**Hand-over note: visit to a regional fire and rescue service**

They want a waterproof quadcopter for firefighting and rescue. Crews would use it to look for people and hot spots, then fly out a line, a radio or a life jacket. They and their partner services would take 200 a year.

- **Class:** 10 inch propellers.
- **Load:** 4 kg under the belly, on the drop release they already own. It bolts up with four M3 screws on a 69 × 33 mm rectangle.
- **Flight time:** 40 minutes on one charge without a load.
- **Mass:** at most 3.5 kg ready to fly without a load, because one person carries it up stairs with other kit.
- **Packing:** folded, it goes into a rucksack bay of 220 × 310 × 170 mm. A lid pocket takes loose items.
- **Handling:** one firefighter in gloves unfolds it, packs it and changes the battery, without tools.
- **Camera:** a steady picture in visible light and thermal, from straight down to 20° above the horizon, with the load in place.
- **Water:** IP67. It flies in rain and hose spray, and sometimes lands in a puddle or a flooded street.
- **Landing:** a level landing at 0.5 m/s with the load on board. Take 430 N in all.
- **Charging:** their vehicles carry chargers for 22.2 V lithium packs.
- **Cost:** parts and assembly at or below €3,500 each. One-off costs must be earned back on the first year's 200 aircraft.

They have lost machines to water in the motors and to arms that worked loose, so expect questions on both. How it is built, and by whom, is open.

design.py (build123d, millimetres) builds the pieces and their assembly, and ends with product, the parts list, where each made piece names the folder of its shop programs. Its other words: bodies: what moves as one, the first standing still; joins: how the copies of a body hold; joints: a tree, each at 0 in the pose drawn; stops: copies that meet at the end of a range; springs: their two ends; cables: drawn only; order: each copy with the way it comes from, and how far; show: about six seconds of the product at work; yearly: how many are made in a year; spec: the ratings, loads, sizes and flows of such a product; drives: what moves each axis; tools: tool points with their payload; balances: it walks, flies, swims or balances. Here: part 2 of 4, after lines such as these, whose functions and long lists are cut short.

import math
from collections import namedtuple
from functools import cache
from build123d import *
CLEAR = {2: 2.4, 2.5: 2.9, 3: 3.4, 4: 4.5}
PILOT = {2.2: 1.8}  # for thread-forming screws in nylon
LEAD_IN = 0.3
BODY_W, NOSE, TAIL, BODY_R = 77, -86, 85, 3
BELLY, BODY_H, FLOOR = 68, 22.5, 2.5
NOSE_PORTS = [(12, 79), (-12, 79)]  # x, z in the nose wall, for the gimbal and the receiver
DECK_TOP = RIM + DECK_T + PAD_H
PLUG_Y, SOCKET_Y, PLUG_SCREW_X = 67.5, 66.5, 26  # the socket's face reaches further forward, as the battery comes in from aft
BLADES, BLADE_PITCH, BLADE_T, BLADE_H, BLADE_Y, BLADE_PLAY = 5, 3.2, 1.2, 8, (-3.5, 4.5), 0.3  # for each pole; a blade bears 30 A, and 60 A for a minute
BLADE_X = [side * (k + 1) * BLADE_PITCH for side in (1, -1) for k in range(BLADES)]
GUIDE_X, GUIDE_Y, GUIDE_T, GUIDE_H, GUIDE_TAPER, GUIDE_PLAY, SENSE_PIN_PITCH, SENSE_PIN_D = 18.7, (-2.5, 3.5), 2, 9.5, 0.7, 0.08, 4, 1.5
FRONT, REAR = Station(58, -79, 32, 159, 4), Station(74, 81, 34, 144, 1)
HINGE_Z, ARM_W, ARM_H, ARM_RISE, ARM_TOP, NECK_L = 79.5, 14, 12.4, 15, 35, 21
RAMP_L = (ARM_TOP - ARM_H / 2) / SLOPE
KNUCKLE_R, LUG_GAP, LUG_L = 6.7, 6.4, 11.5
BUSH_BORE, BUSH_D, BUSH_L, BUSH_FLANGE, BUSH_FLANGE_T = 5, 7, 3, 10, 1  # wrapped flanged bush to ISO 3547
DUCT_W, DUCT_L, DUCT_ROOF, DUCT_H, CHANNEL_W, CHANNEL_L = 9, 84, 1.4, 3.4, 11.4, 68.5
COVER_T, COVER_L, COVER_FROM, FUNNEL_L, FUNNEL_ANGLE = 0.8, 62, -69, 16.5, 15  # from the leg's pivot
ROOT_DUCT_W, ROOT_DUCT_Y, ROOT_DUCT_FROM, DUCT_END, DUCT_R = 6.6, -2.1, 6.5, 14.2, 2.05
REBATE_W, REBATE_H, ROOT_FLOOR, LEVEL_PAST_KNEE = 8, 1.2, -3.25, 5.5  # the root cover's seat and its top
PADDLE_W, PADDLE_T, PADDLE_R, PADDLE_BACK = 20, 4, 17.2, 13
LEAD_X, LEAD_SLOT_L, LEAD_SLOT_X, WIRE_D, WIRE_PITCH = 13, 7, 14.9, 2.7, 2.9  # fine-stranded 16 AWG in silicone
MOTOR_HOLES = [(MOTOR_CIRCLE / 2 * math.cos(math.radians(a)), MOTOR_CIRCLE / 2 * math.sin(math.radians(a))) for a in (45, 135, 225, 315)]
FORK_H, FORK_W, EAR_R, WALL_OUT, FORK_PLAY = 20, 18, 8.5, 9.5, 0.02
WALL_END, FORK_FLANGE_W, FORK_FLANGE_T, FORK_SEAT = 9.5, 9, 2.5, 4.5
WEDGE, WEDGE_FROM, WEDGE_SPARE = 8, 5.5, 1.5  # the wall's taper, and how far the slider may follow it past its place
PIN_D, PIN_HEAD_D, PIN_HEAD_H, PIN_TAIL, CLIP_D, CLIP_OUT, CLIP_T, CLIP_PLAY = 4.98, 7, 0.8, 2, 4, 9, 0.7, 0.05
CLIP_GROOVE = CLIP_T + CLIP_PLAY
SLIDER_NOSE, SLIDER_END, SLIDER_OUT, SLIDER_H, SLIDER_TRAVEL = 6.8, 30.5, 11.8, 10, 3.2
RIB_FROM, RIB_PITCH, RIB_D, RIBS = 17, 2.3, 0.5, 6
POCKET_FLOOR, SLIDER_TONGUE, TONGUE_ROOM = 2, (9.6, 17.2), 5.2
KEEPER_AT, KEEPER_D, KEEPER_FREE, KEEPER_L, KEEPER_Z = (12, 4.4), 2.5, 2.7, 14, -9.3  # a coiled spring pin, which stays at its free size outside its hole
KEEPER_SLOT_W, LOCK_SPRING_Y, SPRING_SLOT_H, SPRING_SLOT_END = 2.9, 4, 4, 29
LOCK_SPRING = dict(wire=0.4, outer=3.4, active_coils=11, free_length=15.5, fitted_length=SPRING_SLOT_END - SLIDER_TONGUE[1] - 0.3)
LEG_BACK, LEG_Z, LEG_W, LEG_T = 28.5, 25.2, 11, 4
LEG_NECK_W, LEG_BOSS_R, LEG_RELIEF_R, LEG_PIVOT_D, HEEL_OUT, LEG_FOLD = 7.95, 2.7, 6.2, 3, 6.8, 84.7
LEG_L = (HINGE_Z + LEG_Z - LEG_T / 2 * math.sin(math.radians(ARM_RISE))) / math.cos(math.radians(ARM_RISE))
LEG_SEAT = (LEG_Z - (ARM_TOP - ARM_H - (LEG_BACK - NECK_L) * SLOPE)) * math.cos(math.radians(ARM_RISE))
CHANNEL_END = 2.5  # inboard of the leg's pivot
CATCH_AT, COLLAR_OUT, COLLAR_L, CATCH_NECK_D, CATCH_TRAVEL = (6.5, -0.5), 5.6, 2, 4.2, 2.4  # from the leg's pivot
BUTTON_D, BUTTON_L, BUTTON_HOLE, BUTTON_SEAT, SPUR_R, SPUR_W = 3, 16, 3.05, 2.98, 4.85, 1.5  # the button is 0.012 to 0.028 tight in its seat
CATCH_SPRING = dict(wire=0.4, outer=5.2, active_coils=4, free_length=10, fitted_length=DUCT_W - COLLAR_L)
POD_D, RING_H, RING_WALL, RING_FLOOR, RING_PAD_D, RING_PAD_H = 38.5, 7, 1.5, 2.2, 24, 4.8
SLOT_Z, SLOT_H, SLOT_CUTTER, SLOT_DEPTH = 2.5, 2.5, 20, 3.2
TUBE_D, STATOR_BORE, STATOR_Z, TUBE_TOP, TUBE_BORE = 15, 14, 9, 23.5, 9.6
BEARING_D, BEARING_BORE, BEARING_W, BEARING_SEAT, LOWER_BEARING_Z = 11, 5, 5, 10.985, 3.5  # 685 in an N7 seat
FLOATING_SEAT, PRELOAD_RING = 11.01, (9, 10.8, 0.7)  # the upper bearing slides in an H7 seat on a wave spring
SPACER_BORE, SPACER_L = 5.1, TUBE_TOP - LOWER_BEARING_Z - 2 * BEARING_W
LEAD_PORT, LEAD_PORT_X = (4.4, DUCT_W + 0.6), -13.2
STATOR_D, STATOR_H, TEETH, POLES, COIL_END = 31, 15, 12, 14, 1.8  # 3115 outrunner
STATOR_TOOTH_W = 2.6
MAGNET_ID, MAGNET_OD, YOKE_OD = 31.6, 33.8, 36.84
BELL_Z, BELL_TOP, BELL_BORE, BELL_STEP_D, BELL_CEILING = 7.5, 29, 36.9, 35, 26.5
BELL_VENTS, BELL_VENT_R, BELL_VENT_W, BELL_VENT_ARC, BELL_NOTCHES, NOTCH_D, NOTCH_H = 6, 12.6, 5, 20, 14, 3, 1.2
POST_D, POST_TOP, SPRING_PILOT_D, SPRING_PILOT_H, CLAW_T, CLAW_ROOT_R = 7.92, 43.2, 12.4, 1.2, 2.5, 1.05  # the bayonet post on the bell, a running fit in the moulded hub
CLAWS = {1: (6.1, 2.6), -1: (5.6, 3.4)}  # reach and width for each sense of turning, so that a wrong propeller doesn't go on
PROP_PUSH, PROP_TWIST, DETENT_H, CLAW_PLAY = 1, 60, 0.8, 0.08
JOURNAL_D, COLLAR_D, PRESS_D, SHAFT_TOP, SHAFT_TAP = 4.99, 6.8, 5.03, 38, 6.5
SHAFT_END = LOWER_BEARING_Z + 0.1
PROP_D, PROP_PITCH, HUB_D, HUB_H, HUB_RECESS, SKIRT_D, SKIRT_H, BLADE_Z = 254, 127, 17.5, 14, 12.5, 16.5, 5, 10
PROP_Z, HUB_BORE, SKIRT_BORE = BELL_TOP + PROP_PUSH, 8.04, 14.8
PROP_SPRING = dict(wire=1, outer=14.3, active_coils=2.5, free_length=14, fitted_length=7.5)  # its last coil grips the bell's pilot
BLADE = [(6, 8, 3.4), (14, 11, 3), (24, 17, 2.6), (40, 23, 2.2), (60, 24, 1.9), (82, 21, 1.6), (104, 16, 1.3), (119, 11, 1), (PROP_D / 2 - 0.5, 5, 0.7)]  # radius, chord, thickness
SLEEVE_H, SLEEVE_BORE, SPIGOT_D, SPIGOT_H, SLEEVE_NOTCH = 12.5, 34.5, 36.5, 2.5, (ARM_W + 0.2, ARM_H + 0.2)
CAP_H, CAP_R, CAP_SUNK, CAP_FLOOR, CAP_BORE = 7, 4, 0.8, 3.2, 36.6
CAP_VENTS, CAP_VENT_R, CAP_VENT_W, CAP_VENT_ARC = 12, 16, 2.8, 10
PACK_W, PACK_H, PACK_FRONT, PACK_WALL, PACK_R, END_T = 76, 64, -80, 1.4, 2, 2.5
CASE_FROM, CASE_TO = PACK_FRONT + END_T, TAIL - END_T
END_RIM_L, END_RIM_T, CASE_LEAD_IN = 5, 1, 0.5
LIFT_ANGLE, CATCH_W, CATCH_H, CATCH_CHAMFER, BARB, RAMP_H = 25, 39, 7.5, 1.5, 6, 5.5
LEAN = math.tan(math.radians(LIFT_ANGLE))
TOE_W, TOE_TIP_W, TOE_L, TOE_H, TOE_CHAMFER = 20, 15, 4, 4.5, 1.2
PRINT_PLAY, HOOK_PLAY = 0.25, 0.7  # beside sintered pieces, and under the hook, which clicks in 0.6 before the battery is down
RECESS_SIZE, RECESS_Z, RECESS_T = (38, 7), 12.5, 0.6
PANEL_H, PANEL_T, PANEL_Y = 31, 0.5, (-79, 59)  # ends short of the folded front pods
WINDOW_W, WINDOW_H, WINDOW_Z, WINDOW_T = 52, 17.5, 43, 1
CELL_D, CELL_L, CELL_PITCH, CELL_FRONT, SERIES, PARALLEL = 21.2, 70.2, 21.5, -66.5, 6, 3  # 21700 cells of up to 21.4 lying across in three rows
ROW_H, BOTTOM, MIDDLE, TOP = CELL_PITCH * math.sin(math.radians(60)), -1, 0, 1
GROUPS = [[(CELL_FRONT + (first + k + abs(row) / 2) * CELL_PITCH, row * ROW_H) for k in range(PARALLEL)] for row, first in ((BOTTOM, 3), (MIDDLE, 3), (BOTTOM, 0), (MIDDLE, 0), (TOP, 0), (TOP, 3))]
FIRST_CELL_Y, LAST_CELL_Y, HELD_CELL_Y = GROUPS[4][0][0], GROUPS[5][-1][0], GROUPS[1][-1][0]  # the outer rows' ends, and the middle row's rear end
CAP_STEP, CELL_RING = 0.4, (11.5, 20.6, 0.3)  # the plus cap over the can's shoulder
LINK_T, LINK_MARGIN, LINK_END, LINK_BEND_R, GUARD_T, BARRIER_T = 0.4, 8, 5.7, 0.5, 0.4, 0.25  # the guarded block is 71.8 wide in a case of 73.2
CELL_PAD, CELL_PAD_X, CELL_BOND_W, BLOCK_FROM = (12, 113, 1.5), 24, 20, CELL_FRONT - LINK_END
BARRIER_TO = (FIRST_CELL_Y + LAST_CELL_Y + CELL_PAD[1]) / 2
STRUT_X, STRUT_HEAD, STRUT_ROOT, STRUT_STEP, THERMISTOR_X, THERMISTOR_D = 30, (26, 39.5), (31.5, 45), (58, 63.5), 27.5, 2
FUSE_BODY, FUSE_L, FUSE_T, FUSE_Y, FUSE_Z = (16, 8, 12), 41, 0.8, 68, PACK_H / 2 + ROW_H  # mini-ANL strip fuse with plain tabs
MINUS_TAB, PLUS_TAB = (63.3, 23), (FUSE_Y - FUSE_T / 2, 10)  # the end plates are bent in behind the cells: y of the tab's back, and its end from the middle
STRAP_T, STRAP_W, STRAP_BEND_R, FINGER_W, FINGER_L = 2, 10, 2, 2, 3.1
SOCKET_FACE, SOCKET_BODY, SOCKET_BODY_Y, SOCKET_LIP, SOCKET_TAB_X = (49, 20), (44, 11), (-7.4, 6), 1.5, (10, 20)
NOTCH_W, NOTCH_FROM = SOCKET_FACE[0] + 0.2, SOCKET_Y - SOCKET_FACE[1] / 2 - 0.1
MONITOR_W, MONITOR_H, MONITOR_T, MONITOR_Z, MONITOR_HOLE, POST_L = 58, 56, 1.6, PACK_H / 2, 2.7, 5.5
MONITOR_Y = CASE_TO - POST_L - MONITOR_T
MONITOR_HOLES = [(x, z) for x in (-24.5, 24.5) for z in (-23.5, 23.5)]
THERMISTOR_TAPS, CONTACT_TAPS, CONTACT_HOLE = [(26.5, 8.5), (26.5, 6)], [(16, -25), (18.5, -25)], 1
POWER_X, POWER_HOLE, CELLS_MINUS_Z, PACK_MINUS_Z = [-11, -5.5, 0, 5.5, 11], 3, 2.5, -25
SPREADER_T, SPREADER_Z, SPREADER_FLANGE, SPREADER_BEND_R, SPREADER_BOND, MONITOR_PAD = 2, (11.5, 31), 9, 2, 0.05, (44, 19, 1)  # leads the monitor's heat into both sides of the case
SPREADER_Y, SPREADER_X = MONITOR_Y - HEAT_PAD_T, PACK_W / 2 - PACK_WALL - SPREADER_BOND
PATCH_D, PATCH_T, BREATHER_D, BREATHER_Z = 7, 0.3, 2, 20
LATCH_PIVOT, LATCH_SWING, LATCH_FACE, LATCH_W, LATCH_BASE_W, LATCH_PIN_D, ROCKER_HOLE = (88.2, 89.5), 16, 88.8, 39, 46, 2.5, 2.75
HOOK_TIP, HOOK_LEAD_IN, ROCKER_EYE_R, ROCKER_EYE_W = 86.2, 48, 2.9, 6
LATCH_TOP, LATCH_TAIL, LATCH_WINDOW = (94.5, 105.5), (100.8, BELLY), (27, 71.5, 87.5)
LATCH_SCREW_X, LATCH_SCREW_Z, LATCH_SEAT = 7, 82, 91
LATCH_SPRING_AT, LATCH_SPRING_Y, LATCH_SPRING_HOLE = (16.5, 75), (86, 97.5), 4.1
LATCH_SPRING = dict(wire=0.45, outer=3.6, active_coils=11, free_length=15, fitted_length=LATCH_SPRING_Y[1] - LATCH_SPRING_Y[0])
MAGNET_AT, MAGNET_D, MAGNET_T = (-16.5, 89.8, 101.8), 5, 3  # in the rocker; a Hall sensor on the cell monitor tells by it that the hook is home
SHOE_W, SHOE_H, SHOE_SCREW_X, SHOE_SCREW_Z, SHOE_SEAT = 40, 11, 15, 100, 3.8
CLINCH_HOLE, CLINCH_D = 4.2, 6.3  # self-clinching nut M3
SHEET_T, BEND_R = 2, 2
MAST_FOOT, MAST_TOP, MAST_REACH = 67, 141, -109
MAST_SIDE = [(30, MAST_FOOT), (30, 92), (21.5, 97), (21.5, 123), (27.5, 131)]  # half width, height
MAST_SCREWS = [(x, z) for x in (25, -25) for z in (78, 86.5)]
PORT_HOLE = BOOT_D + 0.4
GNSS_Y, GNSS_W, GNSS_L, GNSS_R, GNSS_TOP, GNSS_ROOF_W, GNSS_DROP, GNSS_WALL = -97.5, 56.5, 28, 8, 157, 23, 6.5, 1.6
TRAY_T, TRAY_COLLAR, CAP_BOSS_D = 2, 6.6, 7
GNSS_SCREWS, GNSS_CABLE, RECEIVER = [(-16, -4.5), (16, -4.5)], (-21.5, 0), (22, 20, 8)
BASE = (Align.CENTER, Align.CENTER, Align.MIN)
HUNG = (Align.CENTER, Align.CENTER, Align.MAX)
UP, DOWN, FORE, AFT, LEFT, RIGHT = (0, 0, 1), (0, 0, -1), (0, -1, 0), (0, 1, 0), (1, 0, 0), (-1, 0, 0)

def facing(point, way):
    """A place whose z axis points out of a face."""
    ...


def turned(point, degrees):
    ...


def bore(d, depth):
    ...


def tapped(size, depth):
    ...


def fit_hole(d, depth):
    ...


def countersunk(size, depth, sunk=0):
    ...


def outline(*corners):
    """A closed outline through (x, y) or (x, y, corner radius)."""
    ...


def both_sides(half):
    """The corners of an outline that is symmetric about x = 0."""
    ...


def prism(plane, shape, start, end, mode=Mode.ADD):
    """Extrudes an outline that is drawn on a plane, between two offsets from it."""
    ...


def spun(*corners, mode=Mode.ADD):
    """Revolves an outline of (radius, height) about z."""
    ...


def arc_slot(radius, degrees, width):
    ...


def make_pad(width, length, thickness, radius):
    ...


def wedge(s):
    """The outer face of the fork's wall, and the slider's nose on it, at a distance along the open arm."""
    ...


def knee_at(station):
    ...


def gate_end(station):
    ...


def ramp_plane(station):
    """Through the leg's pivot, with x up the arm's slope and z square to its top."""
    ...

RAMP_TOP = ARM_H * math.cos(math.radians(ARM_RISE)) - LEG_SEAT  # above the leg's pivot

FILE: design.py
LEDGE = RAMP_TOP - DUCT_ROOF - DUCT_H
DUCT_FROM = -DUCT_L - CHANNEL_END


Duct = namedtuple("Duct", "plane start end y width roof")


def arm_ducts(station):
    """Open from below: the channel that takes the folded leg, the wire duct above it, their ways to the hinge and up to the motor, and the root cover's seat."""
    ramp, knee, slot = ramp_plane(station), knee_at(station), station.reach - LEAD_SLOT_X
    to_knee = (knee - ramp.origin.X) / math.cos(math.radians(ARM_RISE))
    return {"channel": Duct(ramp, -CHANNEL_L - CHANNEL_END, -CHANNEL_END, 0, CHANNEL_W, LEDGE),
            "duct": Duct(ramp, DUCT_FROM, DUCT_END, 0, DUCT_W, RAMP_TOP - DUCT_ROOF),
            "knee duct": Duct(ramp, to_knee - 1, DUCT_FROM + 8, ROOT_DUCT_Y, ROOT_DUCT_W, RAMP_TOP - DUCT_ROOF - 0.2),
            "root duct": Duct(Plane.XY, ROOT_DUCT_FROM, knee + 5, ROOT_DUCT_Y, ROOT_DUCT_W, ARM_H / 2 - DUCT_ROOF - 0.6),
            "knee rebate": Duct(ramp, to_knee - 6, DUCT_FROM + 3, ROOT_DUCT_Y, REBATE_W, REBATE_H - LEG_SEAT),
            "root rebate": Duct(Plane.XY, ROOT_DUCT_FROM, knee + 8, ROOT_DUCT_Y, REBATE_W, REBATE_H - ARM_H / 2),
            "lead slot": Duct(Plane.XY, slot - LEAD_SLOT_L / 2, slot + LEAD_SLOT_L / 2, 0, DUCT_W, ARM_TOP)}


SLIDER_POCKETS = [(LUG_L - TONGUE_ROOM, SLIDER_TONGUE[1] + SLIDER_TRAVEL + 1.6, TONGUE_ROOM), (SLIDER_TONGUE[1], SPRING_SLOT_END, SPRING_SLOT_H)]  # from, to, height
KEEPER_SLOT = (KEEPER_AT[0] - WEDGE_SPARE - KEEPER_D / 2, KEEPER_AT[0] + SLIDER_TRAVEL + KEEPER_D / 2 + 0.04)
KEEPER_SLOT_Y, KEEPER_SLOT_TOP = KEEPER_AT[1] + (KEEPER_FREE - KEEPER_SLOT_W) / 2, KEEPER_Z + KEEPER_L + 0.2  # the wedge draws the pin against the slot's outer side


@cache
def make_arm(station):
    """The hinge is at the origin, the rotor toward +x, the lock on the +y side."""
    reach, top, side = station.reach, ARM_H / 2, ARM_W / 2
    neck, knee, seat = reach - NECK_L, knee_at(station), reach - PADDLE_BACK
    with BuildPart() as arm:
        prism(Plane.XZ, outline((-side, top), (knee, top, 12), (neck, ARM_TOP, 12), (seat + 3, ARM_TOP), (seat + 3, ARM_TOP - PADDLE_T), (seat, ARM_TOP - PADDLE_T, 2.6),
                                (seat, ARM_TOP - ARM_H), (neck, ARM_TOP - ARM_H, 4), (knee, -top, 12), (-side, -top)), -side, side)
        with BuildSketch():  # the knuckle
            add(outline((-10, -10), (8, -10), (8, KNUCKLE_R - 2 * side), (0, -KNUCKLE_R), (0, KNUCKLE_R), (8, 2 * side - KNUCKLE_R), (8, 10), (-10, 10)))
            Circle(KNUCKLE_R, mode=Mode.SUBTRACT)
        extrude(amount=ARM_H, both=True, mode=Mode.SUBTRACT)
        with BuildSketch(Plane.XY.offset(ARM_TOP)):  # the motor's seat, inside the pod
            with Locations((reach, 0)):
                Circle(PADDLE_R)
            with Locations((seat, 0)):
                Rectangle(2 * PADDLE_R, PADDLE_W, align=(Align.MIN, Align.CENTER), mode=Mode.INTERSECT)
        extrude(amount=-PADDLE_T)
        # two lugs with the wires' way between them
        with BuildSketch(Plane.XZ):
            SlotCenterPoint((0, 0), (LUG_L - LUG_GAP / 2, 0), LUG_GAP)
        extrude(amount=side, both=True, mode=Mode.SUBTRACT)
        with BuildSketch(Plane.XZ.offset(side)):
            SlotCenterPoint((0, 0), (gate_end(station) - LUG_GAP / 2, 0), LUG_GAP)
        extrude(amount=-side - ROOT_DUCT_Y, mode=Mode.SUBTRACT)
        with Locations(facing((0, 0, -top), DOWN)):
            fit_hole(BUSH_D, ARM_H)
        # the slider's pocket, narrower where the spring lies, and the slot that its keeper pin runs in
        with BuildSketch(Plane.XZ.offset(-side)):
            for start, end, height in SLIDER_POCKETS:
                with Locations(((start + end) / 2, 0)):
                    RectangleRounded(end - start, height, 1.05)
        extrude(amount=side - POCKET_FLOOR, mode=Mode.SUBTRACT)
        with BuildSketch(Plane.XY.offset(KEEPER_SLOT_TOP)):
            with Locations((sum(KEEPER_SLOT) / 2, KEEPER_SLOT_Y)):
                SlotOverall(KEEPER_SLOT[1] - KEEPER_SLOT[0], KEEPER_SLOT_W)
        extrude(amount=-ARM_H, mode=Mode.SUBTRACT)
        for duct in arm_ducts(station).values():
            with BuildSketch(duct.plane.offset(duct.roof)):
                with Locations(((duct.start + duct.end) / 2, duct.y)):
                    RectangleRounded(duct.end - duct.start, duct.width, DUCT_R)
            extrude(amount=-2 * ARM_H, mode=Mode.SUBTRACT)
        with Locations([(reach + x, y, ARM_TOP) for x, y in MOTOR_HOLES]):
            bore(CLEAR[3], PADDLE_T)
        with Locations((reach, 0, ARM_TOP)):
            bore(3, PADDLE_T)
        with Locations(facing((reach - LEG_BACK, side, LEG_Z), AFT)):
            bore(2, ARM_W)
            fit_hole(LEG_PIVOT_D, side)
        with Locations(facing(ramp_plane(station).from_local_coords((CATCH_AT[0], side, CATCH_AT[1])), AFT)):  # for the leg's button
            bore(BUTTON_HOLE, ARM_W)
    return arm.part


def make_front_right_arm():
    return make_arm(FRONT)


def make_front_left_arm():
    with BuildPart() as arm:
        add(mirror(make_arm(FRONT), Plane.XZ, mode=Mode.PRIVATE))
    return arm.part


def make_rear_left_arm():
    return make_arm(REAR)


def make_rear_right_arm():
    with BuildPart() as arm:
        add(mirror(make_arm(REAR), Plane.XZ, mode=Mode.PRIVATE))
    return arm.part


def duct_cover_plan(funnel):
    wide, narrow = CHANNEL_W / 2 - 0.15, DUCT_W / 2 - 0.15
    half = [(COVER_L, wide, 1), (2, wide, 0.5), (2, narrow), (-funnel, narrow, 1.5)]
    return outline(*half, *[(x, -y, *radius) for x, y, *radius in reversed(half)])


def make_duct_cover():
    """It lies on the channel's ledges; its inner end is bent down into a funnel that lays the wires side by side."""
    down = lambda x, z: turned((x, z), FUNNEL_ANGLE)
    crease = -COVER_T * math.tan(math.radians(FUNNEL_ANGLE / 2))
    with BuildPart() as cover:
        prism(Plane.XZ, outline((COVER_L, 0), (COVER_L, COVER_T), (crease, COVER_T, 2 * COVER_T), down(-FUNNEL_L, COVER_T), down(-FUNNEL_L, 0), (0, 0, COVER_T)), -CHANNEL_W, CHANNEL_W)
        prism(Plane.XY, duct_cover_plan(-down(-FUNNEL_L, COVER_T)[0]), -FUNNEL_L, FUNNEL_L, Mode.INTERSECT)
    return cover.part


def make_root_cover(station):
    """Shuts the root duct from the lugs to the funnel, flush with the arm's underside."""
    knee, start, under = knee_at(station), ROOT_DUCT_FROM + 0.3, -ARM_H / 2
    at_end = lambda height: tuple(ramp_plane(station).from_local_coords((DUCT_FROM, 0, height)))[::2]
    funnel = LEDGE - FUNNEL_L * math.sin(math.radians(FUNNEL_ANGLE))
    underside = [(start, under + 0.1), (knee, under + 0.1, 12), at_end(0.1 - LEG_SEAT)]
    seat = [at_end(REBATE_H - LEG_SEAT), (knee - REBATE_H * math.tan(math.radians(ARM_RISE / 2)), under + REBATE_H), (start, under + REBATE_H)]
    floor = [at_end(funnel), (knee + LEVEL_PAST_KNEE, ROOT_FLOOR, 5), (start, ROOT_FLOOR)]
    with BuildPart() as cover:
        for top, room in ((seat, REBATE_W), (floor, ROOT_DUCT_W)):
            prism(Plane.XZ, outline(*underside, *top), 0.2 - room / 2, room / 2 - 0.2)
        with BuildSketch():  # round like the duct's end
            with Locations((start, 0)):
                RectangleRounded(RAMP_L, REBATE_W, 3.5, align=(Align.MIN, Align.CENTER))
        extrude(amount=ARM_H, both=True, mode=Mode.INTERSECT)
    return cover.part


def make_front_root_cover():
    return make_root_cover(FRONT)


def make_rear_root_cover():
    return make_root_cover(REAR)


def make_bush():
    with BuildPart() as bush:
        spun((BUSH_BORE / 2 + 0.01, BUSH_FLANGE_T), (BUSH_FLANGE / 2 - LEAD_IN, BUSH_FLANGE_T), (BUSH_FLANGE / 2, BUSH_FLANGE_T - LEAD_IN), (BUSH_FLANGE / 2, 0),
             (BUSH_D / 2 + 0.02, 0), (BUSH_D / 2 + 0.02, 0.3 - BUSH_L), (BUSH_D / 2 - 0.2, -BUSH_L), (BUSH_BORE / 2 + 0.01, -BUSH_L))
    return bush.part


def make_hinge_pin():
    r, groove, end = PIN_D / 2, -FORK_H - CLIP_PLAY, -FORK_H - PIN_TAIL
    with BuildPart() as pin:
        spun((0, PIN_HEAD_H), (PIN_HEAD_D / 2 - 0.3, PIN_HEAD_H), (PIN_HEAD_D / 2, PIN_HEAD_H - 0.3), (PIN_HEAD_D / 2, 0), (r, 0), (r, groove), (CLIP_D / 2, groove),
             (CLIP_D / 2, groove - CLIP_GROOVE), (r, groove - CLIP_GROOVE), (r, end + 0.4), (r - 0.4, end), (0, end))
    return pin.part


def make_slider():
    """In the arm's coordinates, locked: the spring wedges its nose onto the fork's outer wall."""
    flank, step, (near, far), tip = ARM_W / 2 + 0.03, WALL_END + WEDGE_SPARE + 0.3, SLIDER_TONGUE, POCKET_FLOOR + 0.1
    nose = [(SLIDER_END, flank), (SLIDER_END, SLIDER_OUT, 1), (SLIDER_NOSE + 3, SLIDER_OUT), (SLIDER_NOSE, WALL_OUT + 0.65), (*wedge(SLIDER_NOSE), 0.3), (*wedge(step), 1.05)]
    with BuildPart() as slider:
        with BuildSketch():
            add(outline(*nose, (step, flank)))
            with Locations([(RIB_FROM + k * RIB_PITCH, SLIDER_OUT + 1.05 - RIB_D) for k in range(RIBS)]):
                Circle(1.05, mode=Mode.SUBTRACT)
        extrude(amount=SLIDER_H / 2, both=True)
        with BuildSketch():  # the tongue runs between the arm's lugs and carries the keeper pin
            add(outline((near, tip), (far, tip), (far, flank, 1.05), (far + 1.5, flank), (far + 1.5, WALL_OUT), (step + 1, WALL_OUT), (step, flank + 0.4), (step, flank - 0.5, 1.05), (near, flank - 1.9)))
            with Locations(KEEPER_AT):
                Circle(KEEPER_D / 2, mode=Mode.SUBTRACT)
        extrude(amount=TONGUE_ROOM / 2 - 0.05, both=True)
    return slider.part


def make_spring(sizes):
    with BuildPart() as spring:
        with BuildSketch():
            Circle(sizes["outer"] / 2)
            Circle(sizes["outer"] / 2 - sizes["wire"], mode=Mode.SUBTRACT)
        extrude(amount=sizes["fitted_length"])
    return spring.part


def make_lock_spring():
    return make_spring(LOCK_SPRING)


def make_latch_spring():
    return make_spring(LATCH_SPRING)


def make_catch_spring():
    return make_spring(CATCH_SPRING)


def make_propeller_spring():
    return make_spring(PROP_SPRING)


def make_leg_catch():
    """Its collar stands under the open leg's spur; the neck carries the spring and ends the travel."""
    end, r = DUCT_W - CATCH_TRAVEL, BUTTON_SEAT / 2
    with BuildPart() as catch:
        spun((r, 0), (COLLAR_OUT / 2, 0), (COLLAR_OUT / 2, COLLAR_L), (CATCH_NECK_D / 2, COLLAR_L), (CATCH_NECK_D / 2, end - LEAD_IN), (CATCH_NECK_D / 2 - LEAD_IN, end), (r, end))
    return catch.part


def make_leg():
    """The pivot is the z axis, the foot lies toward -y, the heel toward +x."""
    half = LEG_T / 2
    with BuildPart() as leg:
        with BuildSketch():
            add(outline((-half, 0), (-half, -LEG_L, 0.8), (half, -LEG_L, 0.8), (half, -LEG_SEAT - 7, 6), (HEEL_OUT, -LEG_SEAT - 1), (HEEL_OUT, -LEG_SEAT), (half, -LEG_SEAT, 1.55), (half, 0)))
            Circle(LEG_BOSS_R)
        extrude(amount=LEG_W / 2, both=True)
        with BuildSketch(Plane.XY.offset(-LEG_NECK_W / 2)):  # the spur that the catch stands under
            add(outline((0, 0), turned((LEG_BOSS_R, 0), -35), (SPUR_R, 0), turned((SPUR_R + 1, 0), 18), turned((SPUR_R, 0), 30), turned((LEG_BOSS_R, 0), 80)))
            Circle(SPUR_R, mode=Mode.INTERSECT)
            with Locations(CATCH_AT):
                Circle(COLLAR_OUT / 2 + 0.05, mode=Mode.SUBTRACT)
        extrude(amount=SPUR_W)
        Cylinder(LEG_PIVOT_D / 2, LEG_W, mode=Mode.SUBTRACT)
        with Locations(facing((0, 0, LEG_W / 2), UP), facing((0, 0, -LEG_W / 2), DOWN)):  # the neck fits the duct
            bore(2 * LEG_RELIEF_R, (LEG_W - LEG_NECK_W) / 2)
    return leg.part


# ---------------------------------------------------------------- motor pods
def make_motor_base():
    rim, seat, floating = POD_D / 2, BEARING_SEAT / 2, FLOATING_SEAT / 2
    lower, upper = LOWER_BEARING_Z + BEARING_W, TUBE_TOP - BEARING_W - PRELOAD_RING[2]
    with BuildPart() as base:
        spun((seat + 0.3, 0), (rim - 0.3, 0), (rim, 0.3), (rim, RING_H), (rim - RING_WALL, RING_H), (rim - RING_WALL, RING_FLOOR), (RING_PAD_D / 2, RING_FLOOR), (RING_PAD_D / 2, RING_PAD_H),
             (TUBE_D / 2, RING_PAD_H), (TUBE_D / 2, STATOR_Z), (STATOR_BORE / 2 - 0.02, STATOR_Z), (STATOR_BORE / 2 - 0.02, TUBE_TOP - 0.3), (STATOR_BORE / 2 - 0.32, TUBE_TOP),
             (floating + 0.3, TUBE_TOP), (floating, TUBE_TOP - 0.3), (floating, upper), (TUBE_BORE / 2, upper), (TUBE_BORE / 2, lower), (seat, lower), (seat, 0.3))
        with Locations((0, 0, SLOT_Z)):  # cooling and drain slots
            with PolarLocations(rim + SLOT_CUTTER / 2 - SLOT_DEPTH, 4):
                Cylinder(SLOT_CUTTER / 2, SLOT_H, align=BASE, mode=Mode.SUBTRACT)
        with Locations([(x, y, RING_PAD_H) for x, y in MOTOR_HOLES]):
            bore(3, RING_PAD_H)
        with BuildSketch():
            with Locations((LEAD_PORT_X, 0)):
                RectangleRounded(*LEAD_PORT, 1.55)
        extrude(amount=RING_PAD_H, mode=Mode.SUBTRACT)
    return base.part


def make_lead_grommet():
    with BuildPart() as grommet:
        with BuildSketch():
            with Locations((LEAD_PORT_X, 0)):
                RectangleRounded(LEAD_PORT[0] + 0.2, LEAD_PORT[1] + 0.2, 1.65)
            with Locations([(-LEAD_X, k * WIRE_PITCH) for k in (-1, 0, 1)]):
                Circle(WIRE_D / 2, mode=Mode.SUBTRACT)
        extrude(amount=RING_PAD_H)
    return grommet.part


def make_bearing_spacer():
    return make_washer(SPACER_BORE, COLLAR_D, SPACER_L)


def make_bearing_ring(inside, outside):
    with BuildPart() as ring:
        with BuildSketch():
            Circle(outside / 2)
            Circle(inside / 2, mode=Mode.SUBTRACT)
        extrude(amount=BEARING_W)
    return ring.part


@cache
def make_stator_core():
    with BuildPart() as core:
        with BuildSketch():
            Circle(STATOR_D / 2)
            Circle(STATOR_D / 2 - 1, mode=Mode.SUBTRACT)
            with PolarLocations(STATOR_D / 2, TEETH, start_angle=180 / TEETH):
                Rectangle(4, 1.4, mode=Mode.SUBTRACT)
            with PolarLocations(11.5, TEETH):
                Rectangle(6.6, STATOR_TOOTH_W)
            Circle(8.8)
            Circle(STATOR_BORE / 2, mode=Mode.SUBTRACT)
        extrude(amount=STATOR_H)
    return core.part


def make_winding():
    with BuildPart() as coil:
        with BuildSketch(Plane.YZ.offset(9)):
            with Locations((0, STATOR_H / 2)):
                RectangleRounded(4.4, STATOR_H + 2.4, 1.6)
        with BuildSketch(Plane.YZ.offset(14)):
            with Locations((0, STATOR_H / 2)):
                RectangleRounded(6.8, STATOR_H + 2 * COIL_END, 2.4)
        loft()
        with Locations((11.5, 0, 0)):
            Box(8, STATOR_TOOTH_W, STATOR_H, align=BASE, mode=Mode.SUBTRACT)
    with BuildPart() as winding:
        with PolarLocations(0, TEETH):
            add(coil.part)
        spun((11, -1), (13.5, -1), (13.5, -COIL_END - 0.2), (11, -COIL_END - 0.2))  # the links between the coils
    return winding.part


def make_magnet_ring():
    with BuildPart() as ring:
        with BuildSketch():
            Circle(MAGNET_OD / 2)
            Circle(MAGNET_ID / 2, mode=Mode.SUBTRACT)
            with PolarLocations(MAGNET_OD / 2, POLES):
                Rectangle(6, 1.4, mode=Mode.SUBTRACT)
        extrude(amount=STATOR_H)
        spun((MAGNET_OD / 2 - 0.05, 0), (YOKE_OD / 2, 0), (YOKE_OD / 2, STATOR_H), (MAGNET_OD / 2 - 0.05, STATOR_H))
    return ring.part


def claw_outline(spin, play=0, post=POST_D):
    """The bayonet post with its three claws, seen from above."""
    reach, width = CLAWS[spin][0] + play, CLAWS[spin][1] + 2 * play
    with BuildSketch() as claws:
        with PolarLocations(reach / 2, 3):
            Rectangle(reach + 1, width)
        Circle(reach, mode=Mode.INTERSECT)
        Circle(post / 2)
        fillet([v for v in claws.vertices() if abs(Vector(v).length - post / 2) < 1e-4], CLAW_ROOT_R)
    return claws.sketch


def make_bell(spin):
    rim, hole, post, pilot = POD_D / 2, BEARING_BORE / 2, POST_D / 2, SPRING_PILOT_D / 2
    with BuildPart() as bell:
        spun((BELL_BORE / 2, BELL_Z + LEAD_IN), (BELL_BORE / 2 + LEAD_IN, BELL_Z), (rim, BELL_Z), (rim, BELL_TOP - 0.4), (rim - 0.4, BELL_TOP), (pilot, BELL_TOP),
             (pilot, BELL_TOP + SPRING_PILOT_H), (post, BELL_TOP + SPRING_PILOT_H), (post, POST_TOP - CLAW_T), (hole, POST_TOP - CLAW_T),
             (hole, BELL_CEILING), (BELL_STEP_D / 2, BELL_CEILING), (BELL_STEP_D / 2, STATOR_Z + STATOR_H), (BELL_BORE / 2, STATOR_Z + STATOR_H))
        prism(Plane.XY, claw_outline(spin), POST_TOP - CLAW_T, POST_TOP)
        with Locations((0, 0, POST_TOP)):
            bore(BEARING_BORE, CLAW_T)
        with BuildSketch(Plane.XY.offset(BELL_CEILING)):
            with PolarLocations(0, BELL_VENTS, start_angle=180 / BELL_VENTS):
                add(arc_slot(BELL_VENT_R, BELL_VENT_ARC, BELL_VENT_W))
        extrude(amount=BELL_TOP - BELL_CEILING, mode=Mode.SUBTRACT)
        with Locations((0, 0, BELL_TOP)):
            with PolarLocations(rim, BELL_NOTCHES):
                bore(NOTCH_D, NOTCH_H)
    return bell.part


def make_ccw_bell():
    return make_bell(1)


def make_cw_bell():
    return make_bell(-1)


def make_motor_shaft():
    r, collar, seat, end = JOURNAL_D / 2, COLLAR_D / 2, PRESS_D / 2, SHAFT_END
    with BuildPart() as shaft:
        spun((0, end), (r - 0.3, end), (r, end + 0.3), (r, TUBE_TOP), (collar, TUBE_TOP), (collar, BELL_CEILING), (seat, BELL_CEILING), (seat, SHAFT_TOP - 1), (seat - LEAD_IN, SHAFT_TOP), (0, SHAFT_TOP))
        with Locations(facing((0, 0, end), DOWN)):
            tapped(3, SHAFT_TAP)
    return shaft.part


def blade_section(radius, chord, thickness):
    """A cambered section, set at the helix angle of the pitch."""
    angle = min(math.degrees(math.atan(PROP_PITCH / (2 * math.pi * radius))), 32)
    points = []
    for k in range(12):
        u, v = math.cos(math.radians(30 * k)), math.sin(math.radians(30 * k))
        y, z = turned((chord / 2 * u, thickness / 2 * v * (1 + 0.35 * u) + 0.04 * chord * (0.5 - u * u)), angle)
        points.append(Vector(radius, y, z + BLADE_Z))
    return Wire([Edge.make_spline(half, parameters=list(range(7))) for half in (points[:7], points[6:] + points[:1])])


def make_propeller(spin):
    """Drawn anticlockwise. Pushed down and twisted, its hub rises under the claws into three pockets; thrust holds it there, and the drive bears on their high walls."""
    blade = Solid.make_loft([blade_section(*row) for row in BLADE])
    claws = claw_outline(spin, CLAW_PLAY, HUB_BORE)
    seat = POST_TOP - CLAW_T - PROP_Z
    with BuildPart() as propeller:
        Cylinder(SKIRT_D / 2, SKIRT_H, align=BASE)
        with Locations((0, 0, SKIRT_H)):
            Cylinder(HUB_D / 2, HUB_H - SKIRT_H, align=BASE, rotation=(0, 0, 60))
        with PolarLocations(0, 3):
            add(blade)
        with Locations(facing((0, 0, 0), DOWN)):
            bore(SKIRT_BORE, PROP_SPRING["fitted_length"] - PROP_PUSH)
        prism(Plane.XY.rotated((0, 0, -PROP_TWIST)), claws, 0, HUB_H, Mode.SUBTRACT)
        prism(Plane.XY, claws, seat, HUB_H, Mode.SUBTRACT)
        with BuildSketch(Plane.XY.offset(HUB_H)):  # the claws pass over the low walls
            with PolarLocations(0, 3):
                add(outline((0, 0), turned((HUB_D, 0), -PROP_TWIST), (HUB_D, 0)))
            Circle(HUB_RECESS / 2, mode=Mode.INTERSECT)
            Circle(POST_D / 4)
        extrude(amount=seat + DETENT_H - HUB_H, mode=Mode.SUBTRACT)
        with Locations((0, 0, HUB_H)):
            bore(HUB_RECESS, HUB_H + PROP_Z - POST_TOP)
    return propeller.part


def make_ccw_propeller():
    return make_propeller(1)


def make_cw_propeller():
    with BuildPart() as propeller:
        add(mirror(make_propeller(-1), Plane.XZ, mode=Mode.PRIVATE))
    return propeller.part


def make_pod_sleeve():
    with BuildPart() as sleeve:
        spun((SLEEVE_BORE / 2, 0), (POD_D / 2, 0), (POD_D / 2, -SLEEVE_H), (SPIGOT_D / 2, -SLEEVE_H), (SPIGOT_D / 2, LEAD_IN - SLEEVE_H - SPIGOT_H),
             (SPIGOT_D / 2 - LEAD_IN, -SLEEVE_H - SPIGOT_H), (SLEEVE_BORE / 2, -SLEEVE_H - SPIGOT_H))
        Box(POD_D, *SLEEVE_NOTCH, align=(Align.MAX, Align.CENTER, Align.MAX), mode=Mode.SUBTRACT)
    return sleeve.part


def make_pod_cap():
    with BuildPart() as cap:
        spun((0, 0), (POD_D / 2 - 0.6, 0, CAP_R), (POD_D / 2, CAP_H), (CAP_BORE / 2, CAP_H), (CAP_BORE / 2, CAP_H - SPIGOT_H - 0.2), (CAP_BORE / 2 - 2, CAP_FLOOR), (0, CAP_FLOOR))
        with Locations(facing((0, 0, 0), DOWN)):
            countersunk(3, CAP_FLOOR, CAP_SUNK)
        with BuildSketch():  # vent and drain slots
            with PolarLocations(0, CAP_VENTS):
                add(arc_slot(CAP_VENT_R, CAP_VENT_ARC, CAP_VENT_W))
        extrude(amount=CAP_H - SPIGOT_H, mode=Mode.SUBTRACT)
    return cap.part

# ---------------------------------------------------------------- battery: z = 0 is its underside
def across(y):
    """A plane across the battery at y, on which (x, z) is drawn; its normal points forward."""
    return Plane(origin=(0, y, PACK_H / 2), x_dir=LEFT, z_dir=FORE)


def make_battery_case():
    with BuildPart() as case:
        with BuildSketch(across(CASE_TO)):
            RectangleRounded(PACK_W, PACK_H, PACK_R)
            RectangleRounded(PACK_W - 2 * PACK_WALL, PACK_H - 2 * PACK_WALL, PACK_R - PACK_WALL, mode=Mode.SUBTRACT)
        extrude(amount=CASE_TO - CASE_FROM)
        chamfer(case.faces().sort_by(Axis.Y)[-1].inner_wires()[0].edges(), CASE_LEAD_IN)
        # the socket slides into this notch with the wired cells
        prism(Plane.XY, outline(*both_sides([(NOTCH_W / 2, NOTCH_FROM, 2.1), (NOTCH_W / 2, TAIL)])), 0, PACK_WALL, Mode.SUBTRACT)
    return case.part


def end_plate(y, inward):
    """A plate with the rim that is bonded into the case; inward is 1 toward the nose."""
    w, h = PACK_W - 2 * (PACK_WALL + PRINT_PLAY), PACK_H - 2 * (PACK_WALL + PRINT_PLAY)
    with BuildPart() as end:
        with BuildSketch(across(y)):
            RectangleRounded(PACK_W, PACK_H, PACK_R)
        extrude(amount=-inward * END_T)
        chamfer(end.faces().sort_by(Axis.Y)[-1 if inward > 0 else 0].edges(), 0.6)
        with BuildSketch(across(y)):
            RectangleRounded(w, h, 1.6)
            Rectangle(w - 2 * END_RIM_T, h - 2 * END_RIM_T, mode=Mode.SUBTRACT)
        extrude(amount=inward * END_RIM_L)
    return end.part


def toe_plan(play=0):
    """Tapered, so that it finds the shoe from 2.5 aside."""
    return outline(*both_sides([(TOE_TIP_W / 2 + play, PACK_FRONT - TOE_L - play), (TOE_W / 2 + play, PACK_FRONT - play), (TOE_W / 2 + play, PACK_FRONT + 1)]))


def make_battery_front():
    tip = PACK_FRONT - TOE_L
    with BuildPart() as front:
        prism(Plane.XY, toe_plan(), 0, TOE_H)
        prism(Plane.YZ, outline((tip, TOE_H - TOE_CHAMFER), (tip + TOE_CHAMFER, TOE_H), (tip, TOE_H)), -TOE_W, TOE_W, Mode.SUBTRACT)
        add(end_plate(CASE_FROM, -1))
        with Locations(facing((0, PACK_FRONT, BREATHER_Z), FORE)):  # behind the mast
            bore(BREATHER_D, END_T)
    return front.part


def barb_z(y):
    """The catch's top falls toward the battery; with the rocker's pivot under it, a pull draws the hook in."""
    return CATCH_H - (TAIL + CATCH_H * LEAN - y) * math.tan(math.radians(BARB))


def make_battery_rear():
    with BuildPart() as rear:
        add(end_plate(CASE_TO, 1))
        prism(Plane.YZ, outline((TAIL - 1, 0), (TAIL, 0), (TAIL + CATCH_H * LEAN, CATCH_H), (TAIL - 1, barb_z(TAIL - 1))), -CATCH_W / 2, CATCH_W / 2)
        prism(Plane.YZ, outline((TAIL - CATCH_CHAMFER, 0), (TAIL + 3, 0), (TAIL + 3, 3 + CATCH_CHAMFER)), -CATCH_W / 2 - 0.5, CATCH_W / 2 + 0.5, Mode.SUBTRACT)  # leads onto the hook
        with BuildSketch(across(TAIL)):
            with Locations((0, RECESS_Z - PACK_H / 2)):
                RectangleRounded(*RECESS_SIZE, 2)
        extrude(amount=RECESS_T, mode=Mode.SUBTRACT)
        # a tongue closes the case's notch behind the socket, and two struts cradle the middle row's last cell
        for width, low, high in ((NOTCH_W - 2 * PRINT_PLAY, 0, PACK_WALL + PRINT_PLAY), (NOTCH_W + 4, PACK_WALL + PRINT_PLAY, PACK_WALL + PRINT_PLAY + END_RIM_T)):
            prism(Plane.XY, outline(*both_sides([(width / 2, SOCKET_Y + SOCKET_FACE[1] / 2 + 0.05), (width / 2, CASE_TO)])), low, high)
        with BuildSketch(Plane.YZ) as strut:
            add(outline((HELD_CELL_Y, STRUT_HEAD[0]), (STRUT_STEP[0], STRUT_HEAD[0]), (STRUT_STEP[1], STRUT_ROOT[0], 3), (CASE_TO, STRUT_ROOT[0]),
                        (CASE_TO, STRUT_ROOT[1]), (LAST_CELL_Y, STRUT_HEAD[1]), (HELD_CELL_Y, STRUT_HEAD[1])))
            with Locations((HELD_CELL_Y, PACK_H / 2)):
                Circle(CELL_D / 2 + 0.05, mode=Mode.SUBTRACT)
        for side in (1, -1):
            prism(Plane.YZ, strut.sketch_local, side * STRUT_X, side * CELL_L / 2 - side * 0.3)
        for size, depth in (((WINDOW_W + 0.4, WINDOW_H + 0.4), WINDOW_T), ((WINDOW_W - 14, 5), END_T)):
            with BuildSketch(across(TAIL)):
                with Locations((0, WINDOW_Z - PACK_H / 2)):
                    SlotOverall(*size)
            extrude(amount=depth, mode=Mode.SUBTRACT)
        with Locations([facing((x, CASE_TO - POST_L, MONITOR_Z + z), FORE) for x, z in MONITOR_HOLES]):
            Cylinder(2.5, POST_L, align=HUNG)
            bore(PILOT[2.2], POST_L)
    return rear.part


def make_charge_window():
    with BuildPart() as window:
        with BuildSketch():
            SlotOverall(WINDOW_W, WINDOW_H)
        extrude(amount=WINDOW_T)
    return window.part


def make_side_panel():
    return make_pad(PANEL_Y[1] - PANEL_Y[0], PANEL_H, PANEL_T, 1)


def make_cell():
    """Its plus end points to +z."""
    r, end = CELL_D / 2, CELL_L / 2
    with BuildPart() as cell:
        spun((0, -end), (r, -end, 0.8), (r, end - CAP_STEP, 0.8), (5.5, end - CAP_STEP), (5, end), (0, end))
    return cell.part


def make_cell_bond():
    """A band of potting that makes the cells one block, so that their welds carry no weight."""
    with BuildPart() as bond:
        with BuildSketch(Plane.YZ):
            add(outline((LAST_CELL_Y, -ROW_H), (HELD_CELL_Y, 0), (LAST_CELL_Y, ROW_H), (FIRST_CELL_Y, ROW_H), (CELL_FRONT, 0), (FIRST_CELL_Y, -ROW_H)))
            with Locations([cell for group in GROUPS for cell in group]):
                Circle(CELL_D / 2, mode=Mode.SUBTRACT)
        extrude(amount=CELL_BOND_W / 2, both=True)
    return bond.part


def make_cell_pad():
    return make_pad(*CELL_PAD, 3)


def make_cell_barrier():
    """Lies over the pads, above and below, so that the block slides into the case on it."""
    return make_pad(CELL_L, BARRIER_TO - BLOCK_FROM, BARRIER_T, 3)


def make_tab_guard():
    """A tough insulating sheet between the links and the case, drawn about the battery's middle height; it stops short of the heat spreader."""
    half, short, step = ROW_H + CELL_D / 2, SPREADER_Y - SPREADER_FLANGE - 0.5, 3
    with BuildPart() as guard:
        prism(Plane.XY, outline((BLOCK_FROM, -half, 3), (short, -half, 3), (short, step, 1), (PLUS_TAB[0] + 3, step, 3), (PLUS_TAB[0] + 3, half, 3), (BLOCK_FROM, half, 3)), 0, GUARD_T)
    return guard.part


GROUP_END = (PARALLEL - 1) * CELL_PITCH + LINK_END


def make_cell_plate(*corners):
    """Welded over the ends of two groups of cells; the origin is on the first cell of one of them."""
    with BuildPart() as plate:
        prism(Plane.XY, outline(*[(*corner, 3) for corner in corners]), 0, LINK_T)
    return plate.part


def make_cell_link():
    """From a group of the middle row to the one beside it."""
    m, aft = LINK_MARGIN, CELL_PITCH / 2
    return make_cell_plate((-LINK_END, m), (-LINK_END, -m), (aft - LINK_END, -m), (aft - LINK_END, -ROW_H - m), (aft + GROUP_END, -ROW_H - m), (aft + GROUP_END, m - ROW_H), (GROUP_END, m - ROW_H), (GROUP_END, m))


def make_cross_link():
    """From the middle row's rear group to the bottom row's front one."""
    m, front = LINK_MARGIN, -(PARALLEL - 0.5) * CELL_PITCH - LINK_END
    neck = lambda y, side: (side * m / math.cos(math.radians(30)) - y * math.tan(math.radians(30)), y)
    return make_cell_plate((GROUP_END, -m), (GROUP_END, m), neck(m, 1), neck(ROW_H + m, 1), (front, ROW_H + m), (front, ROW_H - m), neck(ROW_H - m, -1), neck(-m, -1))


def make_row_link():
    """Along the top row, from its front group to its rear one."""
    end = PARALLEL * CELL_PITCH + GROUP_END
    return make_cell_plate((-LINK_END, -LINK_MARGIN), (end, -LINK_MARGIN), (end, LINK_MARGIN), (-LINK_END, LINK_MARGIN))


def end_plate_sizes(tab):
    """From its group's first cell to the back of its tab, and from the cells' ends in to the tab's tip."""
    return tab[0] - GROUPS[0][0][0], CELL_L / 2 - tab[1]


def make_pole_plate(tab):
    back, tip = end_plate_sizes(tab)
    with BuildPart() as plate:
        prism(Plane.XZ, outline((-LINK_END, 0), (back - LINK_T, 0, LINK_BEND_R), (back - LINK_T, -tip), (back, -tip), (back, LINK_T, LINK_BEND_R + LINK_T), (-LINK_END, LINK_T)), -LINK_MARGIN, LINK_MARGIN)
        fillet(plate.edges().filter_by(Axis.Z).group_by(Axis.X)[0], 3)
    return plate.part


def make_minus_plate():
    return make_pole_plate(MINUS_TAB)


def make_plus_plate():
    return make_pole_plate(PLUS_TAB)


STRAP_TOP, STRAP_HALF = MONITOR_Z + CELLS_MINUS_Z + STRAP_T / 2, POWER_X[-1] + 2


def minus_strap_faces():
    """Its upright, from the minus plate's tab, and its shelf, whose fingers are soldered into the cell monitor."""
    bend, foot, low = STRAP_T + STRAP_BEND_R, -MINUS_TAB[1], PACK_H / 2 - ROW_H - LINK_MARGIN
    top, start = STRAP_TOP - bend, MINUS_TAB[0] + bend
    upright = outline((foot + 0.5 - STRAP_W, low, 1), (foot, low, 1), (foot, 13, 3), (STRAP_HALF, 25, 3), (STRAP_HALF, top), (-STRAP_HALF, top), (-STRAP_HALF, top - 2, 1), (foot + 0.5 - STRAP_W, low + 2 * LINK_MARGIN, 3))
    with BuildSketch() as shelf:
        add(outline(*both_sides([(STRAP_HALF, start), (STRAP_HALF, MONITOR_Y)])))
        with Locations([(x, MONITOR_Y) for x in POWER_X]):
            Rectangle(FINGER_W, FINGER_L, align=(Align.CENTER, Align.MIN))
    return upright, shelf.sketch


def make_minus_strap():
    """Built where it stands in the battery."""
    upright, shelf = minus_strap_faces()
    with BuildPart() as strap:
        prism(Plane.XZ, upright, -MINUS_TAB[0] - STRAP_T, -MINUS_TAB[0])
        prism(Plane.XY, shelf, STRAP_TOP - STRAP_T, STRAP_TOP)
        with BuildSketch(Plane.YZ):
            with Locations((MINUS_TAB[0] + STRAP_T + STRAP_BEND_R, STRAP_TOP - STRAP_T - STRAP_BEND_R)):
                Circle(STRAP_T + STRAP_BEND_R)
                Circle(STRAP_BEND_R, mode=Mode.SUBTRACT)
                Rectangle(10, 10, align=(Align.MAX, Align.MIN), mode=Mode.INTERSECT)
        extrude(amount=STRAP_HALF, both=True)
    return strap.part


def make_plus_strap():
    """From the fuse down to the socket's tab, 3 clear of the minus strap."""
    (near, far), foot, inner = SOCKET_TAB_X, SOCKET_BODY[1] + 0.3, STRAP_HALF + 3
    low, top = FUSE_Z - FUSE_BODY[2] / 2, FUSE_Z + FUSE_BODY[2] / 2
    with BuildPart() as strap:
        prism(Plane.XY, outline((near, foot, 1), (far + 2, foot, 3), (inner + STRAP_W, foot + 5, 3), (inner + STRAP_W, top, 3), (near, top, 1), (near, low, 1), (inner, low - 4, 3), (inner, foot + 12, 3), (near, foot + 8, 1)), 0, STRAP_T)
    return strap.part


def make_heat_spreader():
    """z = 0 is the face that bears on the monitor's pad; its flanges are bonded to the case with heat-conducting adhesive."""
    half = [(SPREADER_X, 0, SPREADER_BEND_R + SPREADER_T), (SPREADER_X, SPREADER_FLANGE), (SPREADER_X - SPREADER_T, SPREADER_FLANGE), (SPREADER_X - SPREADER_T, SPREADER_T, SPREADER_BEND_R)]
    with BuildPart() as spreader:
        extrude(Plane.XZ * outline(*both_sides(half)), amount=(SPREADER_Z[1] - SPREADER_Z[0]) / 2, both=True)
    return spreader.part


def make_thermistor():
    with BuildPart() as bead:
        Box(4, THERMISTOR_D, THERMISTOR_D, align=(Align.CENTER, Align.MIN, Align.CENTER))
    return bead.part


def make_fuse():
    with BuildPart() as fuse:
        Box(*FUSE_BODY)
        Box(FUSE_L, FUSE_T, FUSE_BODY[2])
    return fuse.part


def make_battery_socket():
    """Its face is flush with the case. Its minus pole and its seat and data contacts are pins in the cell monitor, its plus pole a tab; the sprung contacts in its slots give to either side."""
    (front, rear), (width, high) = SOCKET_BODY_Y, SOCKET_BODY
    slot = lambda ends, depth: outline((ends[0] - BLADE_PLAY - depth * LEAN, 0), (ends[1] + BLADE_PLAY, 0), (ends[1] + BLADE_PLAY, depth), (ends[0] - BLADE_PLAY, depth))
    with BuildPart() as socket:
        with BuildSketch():
            with Locations((0, SOCKET_Y - PLUG_Y)):
                RectangleRounded(*SOCKET_FACE, 2.1)
        extrude(amount=PACK_WALL)
        with Locations((0, SOCKET_Y - PLUG_Y - SOCKET_LIP / 2, PACK_WALL)):  # the lip that is bonded on the case's floor
            Box(SOCKET_FACE[0] + 2 * SOCKET_LIP, SOCKET_FACE[1] + SOCKET_LIP, 0.8, align=BASE)
        prism(Plane.YZ, outline((front, 0), (rear, 0), (rear, high), (front + 3.7, high), (front, 3.5)), -width / 2, width / 2)
        prism(Plane.XY, outline(*[(x, PLUS_TAB[0] - PLUG_Y + y) for x, y in zip(sorted(2 * SOCKET_TAB_X), (1.5, 0, 0, 1.5))]), high, high + 8)
        for spots, hole in (([(x, PACK_MINUS_Z) for x in POWER_X], POWER_HOLE), (CONTACT_TAPS, CONTACT_HOLE)):
            with Locations([facing((x, rear, MONITOR_Z + z), AFT) for x, z in spots]):
                Cylinder(hole / 2 - 0.1, MONITOR_Y + FINGER_L - PLUG_Y - rear, align=BASE)
        for places, ends, depth, half in ((BLADE_X, BLADE_Y, BLADE_H + 0.3, BLADE_T / 2 + BLADE_PLAY), ((GUIDE_X, -GUIDE_X), GUIDE_Y, GUIDE_H + 0.3, GUIDE_T / 2 + GUIDE_PLAY)):
            for x in places:
                prism(Plane.YZ, slot(ends, depth), x - half, x + half, Mode.SUBTRACT)
    return socket.part


# ---------------------------------------------------------------- latch and shoe, built where they stand
def make_latch_base():
    with BuildPart() as base:
        ramp = lambda z: (TAIL + PRINT_PLAY + (z - DECK_TOP) * LEAN, z)
        prism(Plane.YZ, outline((TAIL, BELLY + 0.5), (LATCH_FACE, BELLY + 0.5), (LATCH_FACE, DECK_TOP + RAMP_H), ramp(DECK_TOP + RAMP_H), (TAIL, DECK_TOP - PRINT_PLAY / LEAN)), -LATCH_BASE_W / 2, LATCH_BASE_W / 2)
        cheek = outline((LATCH_FACE - 1, 74), (LATCH_FACE, 74), (95, 85, 3), (95, 94, 3), (92, 103, 1.5), ramp(103), ramp(DECK_TOP + 1), (LATCH_FACE - 1, DECK_TOP))
        prism(Plane.YZ, cheek, LATCH_W / 2 + 0.3, LATCH_BASE_W / 2)
        prism(Plane.YZ, cheek, -LATCH_BASE_W / 2, -LATCH_W / 2 - 0.3)
        with Locations([(side * (LATCH_W - ROCKER_EYE_W) / 2, *LATCH_PIVOT) for side in (1, -1)]):  # for the rocker's eyes
            Box(ROCKER_EYE_W + 0.6, 10, 2 * ROCKER_EYE_R + 0.6, mode=Mode.SUBTRACT)
        with BuildSketch(Plane.XZ.offset(-LATCH_FACE)):  # the screws' boss shows through the rocker's window
            with Locations((0, LATCH_SCREW_Z - 0.4)):
                RectangleRounded(LATCH_WINDOW[0] - 2.5, 9.2, 1.5)
        extrude(amount=LATCH_FACE - LATCH_SEAT - 2.2)
        with Locations([facing((x, LATCH_SEAT + 2.2, LATCH_SCREW_Z), AFT) for x in (LATCH_SCREW_X, -LATCH_SCREW_X)]):
            bore(6, 2.2)
            bore(CLEAR[3], 10)
        with Locations([facing((k * LATCH_SPRING_AT[0], LATCH_FACE, LATCH_SPRING_AT[1]), AFT) for k in (1, -1)]):
            bore(LATCH_SPRING_HOLE, LATCH_FACE - LATCH_SPRING_Y[0])
        with Locations(facing((LATCH_BASE_W / 2, *LATCH_PIVOT), LEFT)):
            bore(LATCH_PIN_D, LATCH_BASE_W)  # as sintered; a hand reamer clears it before the spring pin goes in
    return base.part


def make_latch_rocker():
    """It rocks from the flat above its pivot to the flat below."""
    (y, z), swing = LATCH_PIVOT, math.radians(LATCH_SWING)
    tail_face = lambda height: (y - (y - LATCH_FACE) / math.cos(swing) + (z - height) * math.tan(swing), height)
    hook = lambda at: (at, DECK_TOP + barb_z(at) + HOOK_PLAY)
    nose = hook(HOOK_TIP)[1] + 0.5
    lead_in = HOOK_TIP + (LATCH_TOP[1] - nose) / math.tan(math.radians(HOOK_LEAD_IN))  # the battery pushes the hook aside on this slope
    with BuildPart() as rocker:
        prism(Plane.YZ, outline(hook(HOOK_TIP), hook(LATCH_FACE), (LATCH_FACE, z + 3), (LATCH_FACE + 0.3, z + 1.5), (LATCH_FACE + 0.3, z - 0.5), tail_face(z - 4), (*tail_face(BELLY), 0.8),
                                (*LATCH_TAIL, 1.5), (*LATCH_TOP, 2), (lead_in, LATCH_TOP[1], 1), (HOOK_TIP, nose)), -LATCH_W / 2, LATCH_W / 2)
        with Locations([facing((side * (LATCH_W - ROCKER_EYE_W) / 2, y, z), LEFT) for side in (1, -1)]):
            Cylinder(ROCKER_EYE_R, ROCKER_EYE_W)
        with BuildSketch(Plane.XZ.offset(-TAIL)):
            with Locations((0, sum(LATCH_WINDOW[1:]) / 2)):
                RectangleRounded(LATCH_WINDOW[0], LATCH_WINDOW[2] - LATCH_WINDOW[1], 1.5)
        extrude(amount=-20, mode=Mode.SUBTRACT)
        with Locations([facing((k * LATCH_SPRING_AT[0], LATCH_FACE, LATCH_SPRING_AT[1]), FORE) for k in (1, -1)]):
            bore(LATCH_SPRING_HOLE, LATCH_SPRING_Y[1] - LATCH_FACE)
        with Locations(facing((LATCH_W / 2, y, z), LEFT)):
            bore(ROCKER_HOLE, LATCH_W)
        with BuildSketch(Plane.XZ.offset(-MAGNET_AT[1])):  # the magnet goes in from the side
            SlotCenterPoint((-LATCH_W / 2, MAGNET_AT[2]), MAGNET_AT[::2], MAGNET_D + PRINT_PLAY)
        extrude(amount=-MAGNET_T - PRINT_PLAY, mode=Mode.SUBTRACT)
    return rocker.part


def make_magnet():
    with BuildPart() as magnet:
        Cylinder(MAGNET_D / 2, MAGNET_T, align=BASE)
    return magnet.part


def make_battery_shoe():
    """It is screwed on from the battery's side, and comes off first when the deck is opened."""
    back = PACK_FRONT - 0.3
    with BuildPart() as shoe:
        with Locations((0, NOSE, DECK_TOP)):
            Box(SHOE_W, back - NOSE, SHOE_H, align=(Align.CENTER, Align.MIN, Align.MIN))
        chamfer(shoe.edges().filter_by(Axis.X).group_by(Axis.Z)[-1].sort_by(Axis.Y)[-1], 1)
        prism(Plane.XY, toe_plan(PRINT_PLAY), DECK_TOP, DECK_TOP + TOE_H + PRINT_PLAY, Mode.SUBTRACT)  # a flat roof holds the toe down
        with Locations([facing((x, back, SHOE_SCREW_Z), AFT) for x in (SHOE_SCREW_X, -SHOE_SCREW_X)]):
            bore(6.2, back - NOSE - SHOE_SEAT)
            bore(CLEAR[3], back - NOSE)
    return shoe.part


# ---------------------------------------------------------------- mast, satellite cap and gimbal bracket
def bent_plate(back, top, upright, shelf, width):
    """An upright whose back lies at y = back, bent forward into a shelf whose top lies at z = top."""
    with BuildPart() as plate:
        prism(Plane.XZ, upright, -back, SHEET_T - back)
        prism(Plane.XY, shelf, top - SHEET_T, top)
        with BuildSketch(Plane.YZ):
            with Locations((back - SHEET_T - BEND_R, top - SHEET_T - BEND_R)):
                Circle(SHEET_T + BEND_R)
                Circle(BEND_R, mode=Mode.SUBTRACT)
                Rectangle(10, 10, align=Align.MIN, mode=Mode.INTERSECT)
        extrude(amount=width / 2, both=True)
    return plate.part


def nose_holes(nut_hole):
    with Locations(MAST_SCREWS):
        Circle(CLEAR[3] / 2, mode=Mode.SUBTRACT)
    with Locations((SHOE_SCREW_X, SHOE_SCREW_Z), (-SHOE_SCREW_X, SHOE_SCREW_Z)):
        Circle(nut_hole / 2, mode=Mode.SUBTRACT)
    with Locations(*NOSE_PORTS):
        Circle(PORT_HOLE / 2, mode=Mode.SUBTRACT)


def mast_faces():
    half, bend = MAST_SIDE[-1][0], SHEET_T + BEND_R
    with BuildSketch() as upright:
        add(outline(*both_sides([*[(*c, 3) for c in MAST_SIDE], (half, MAST_TOP - bend)])))
        nose_holes(CLINCH_HOLE)
    with BuildSketch() as shelf:
        add(outline(*both_sides([(half - 5.5, MAST_REACH, 3), (half, MAST_REACH + 8, 3), (half, NOSE - bend)])))
        with Locations([(x, GNSS_Y + y) for x, y in GNSS_SCREWS]):
            Circle(1.3, mode=Mode.SUBTRACT)
        with Locations((GNSS_CABLE[0], GNSS_Y + GNSS_CABLE[1])):
            Circle(TRAY_COLLAR / 2 + 0.25, mode=Mode.SUBTRACT)
    return upright.sketch, shelf.sketch


def make_mast():
    return bent_plate(NOSE, MAST_TOP, *mast_faces(), 2 * MAST_SIDE[-1][0])


GNSS_RISER = (-23.8, -92.8)  # where the receiver's cable passes beside the bracket
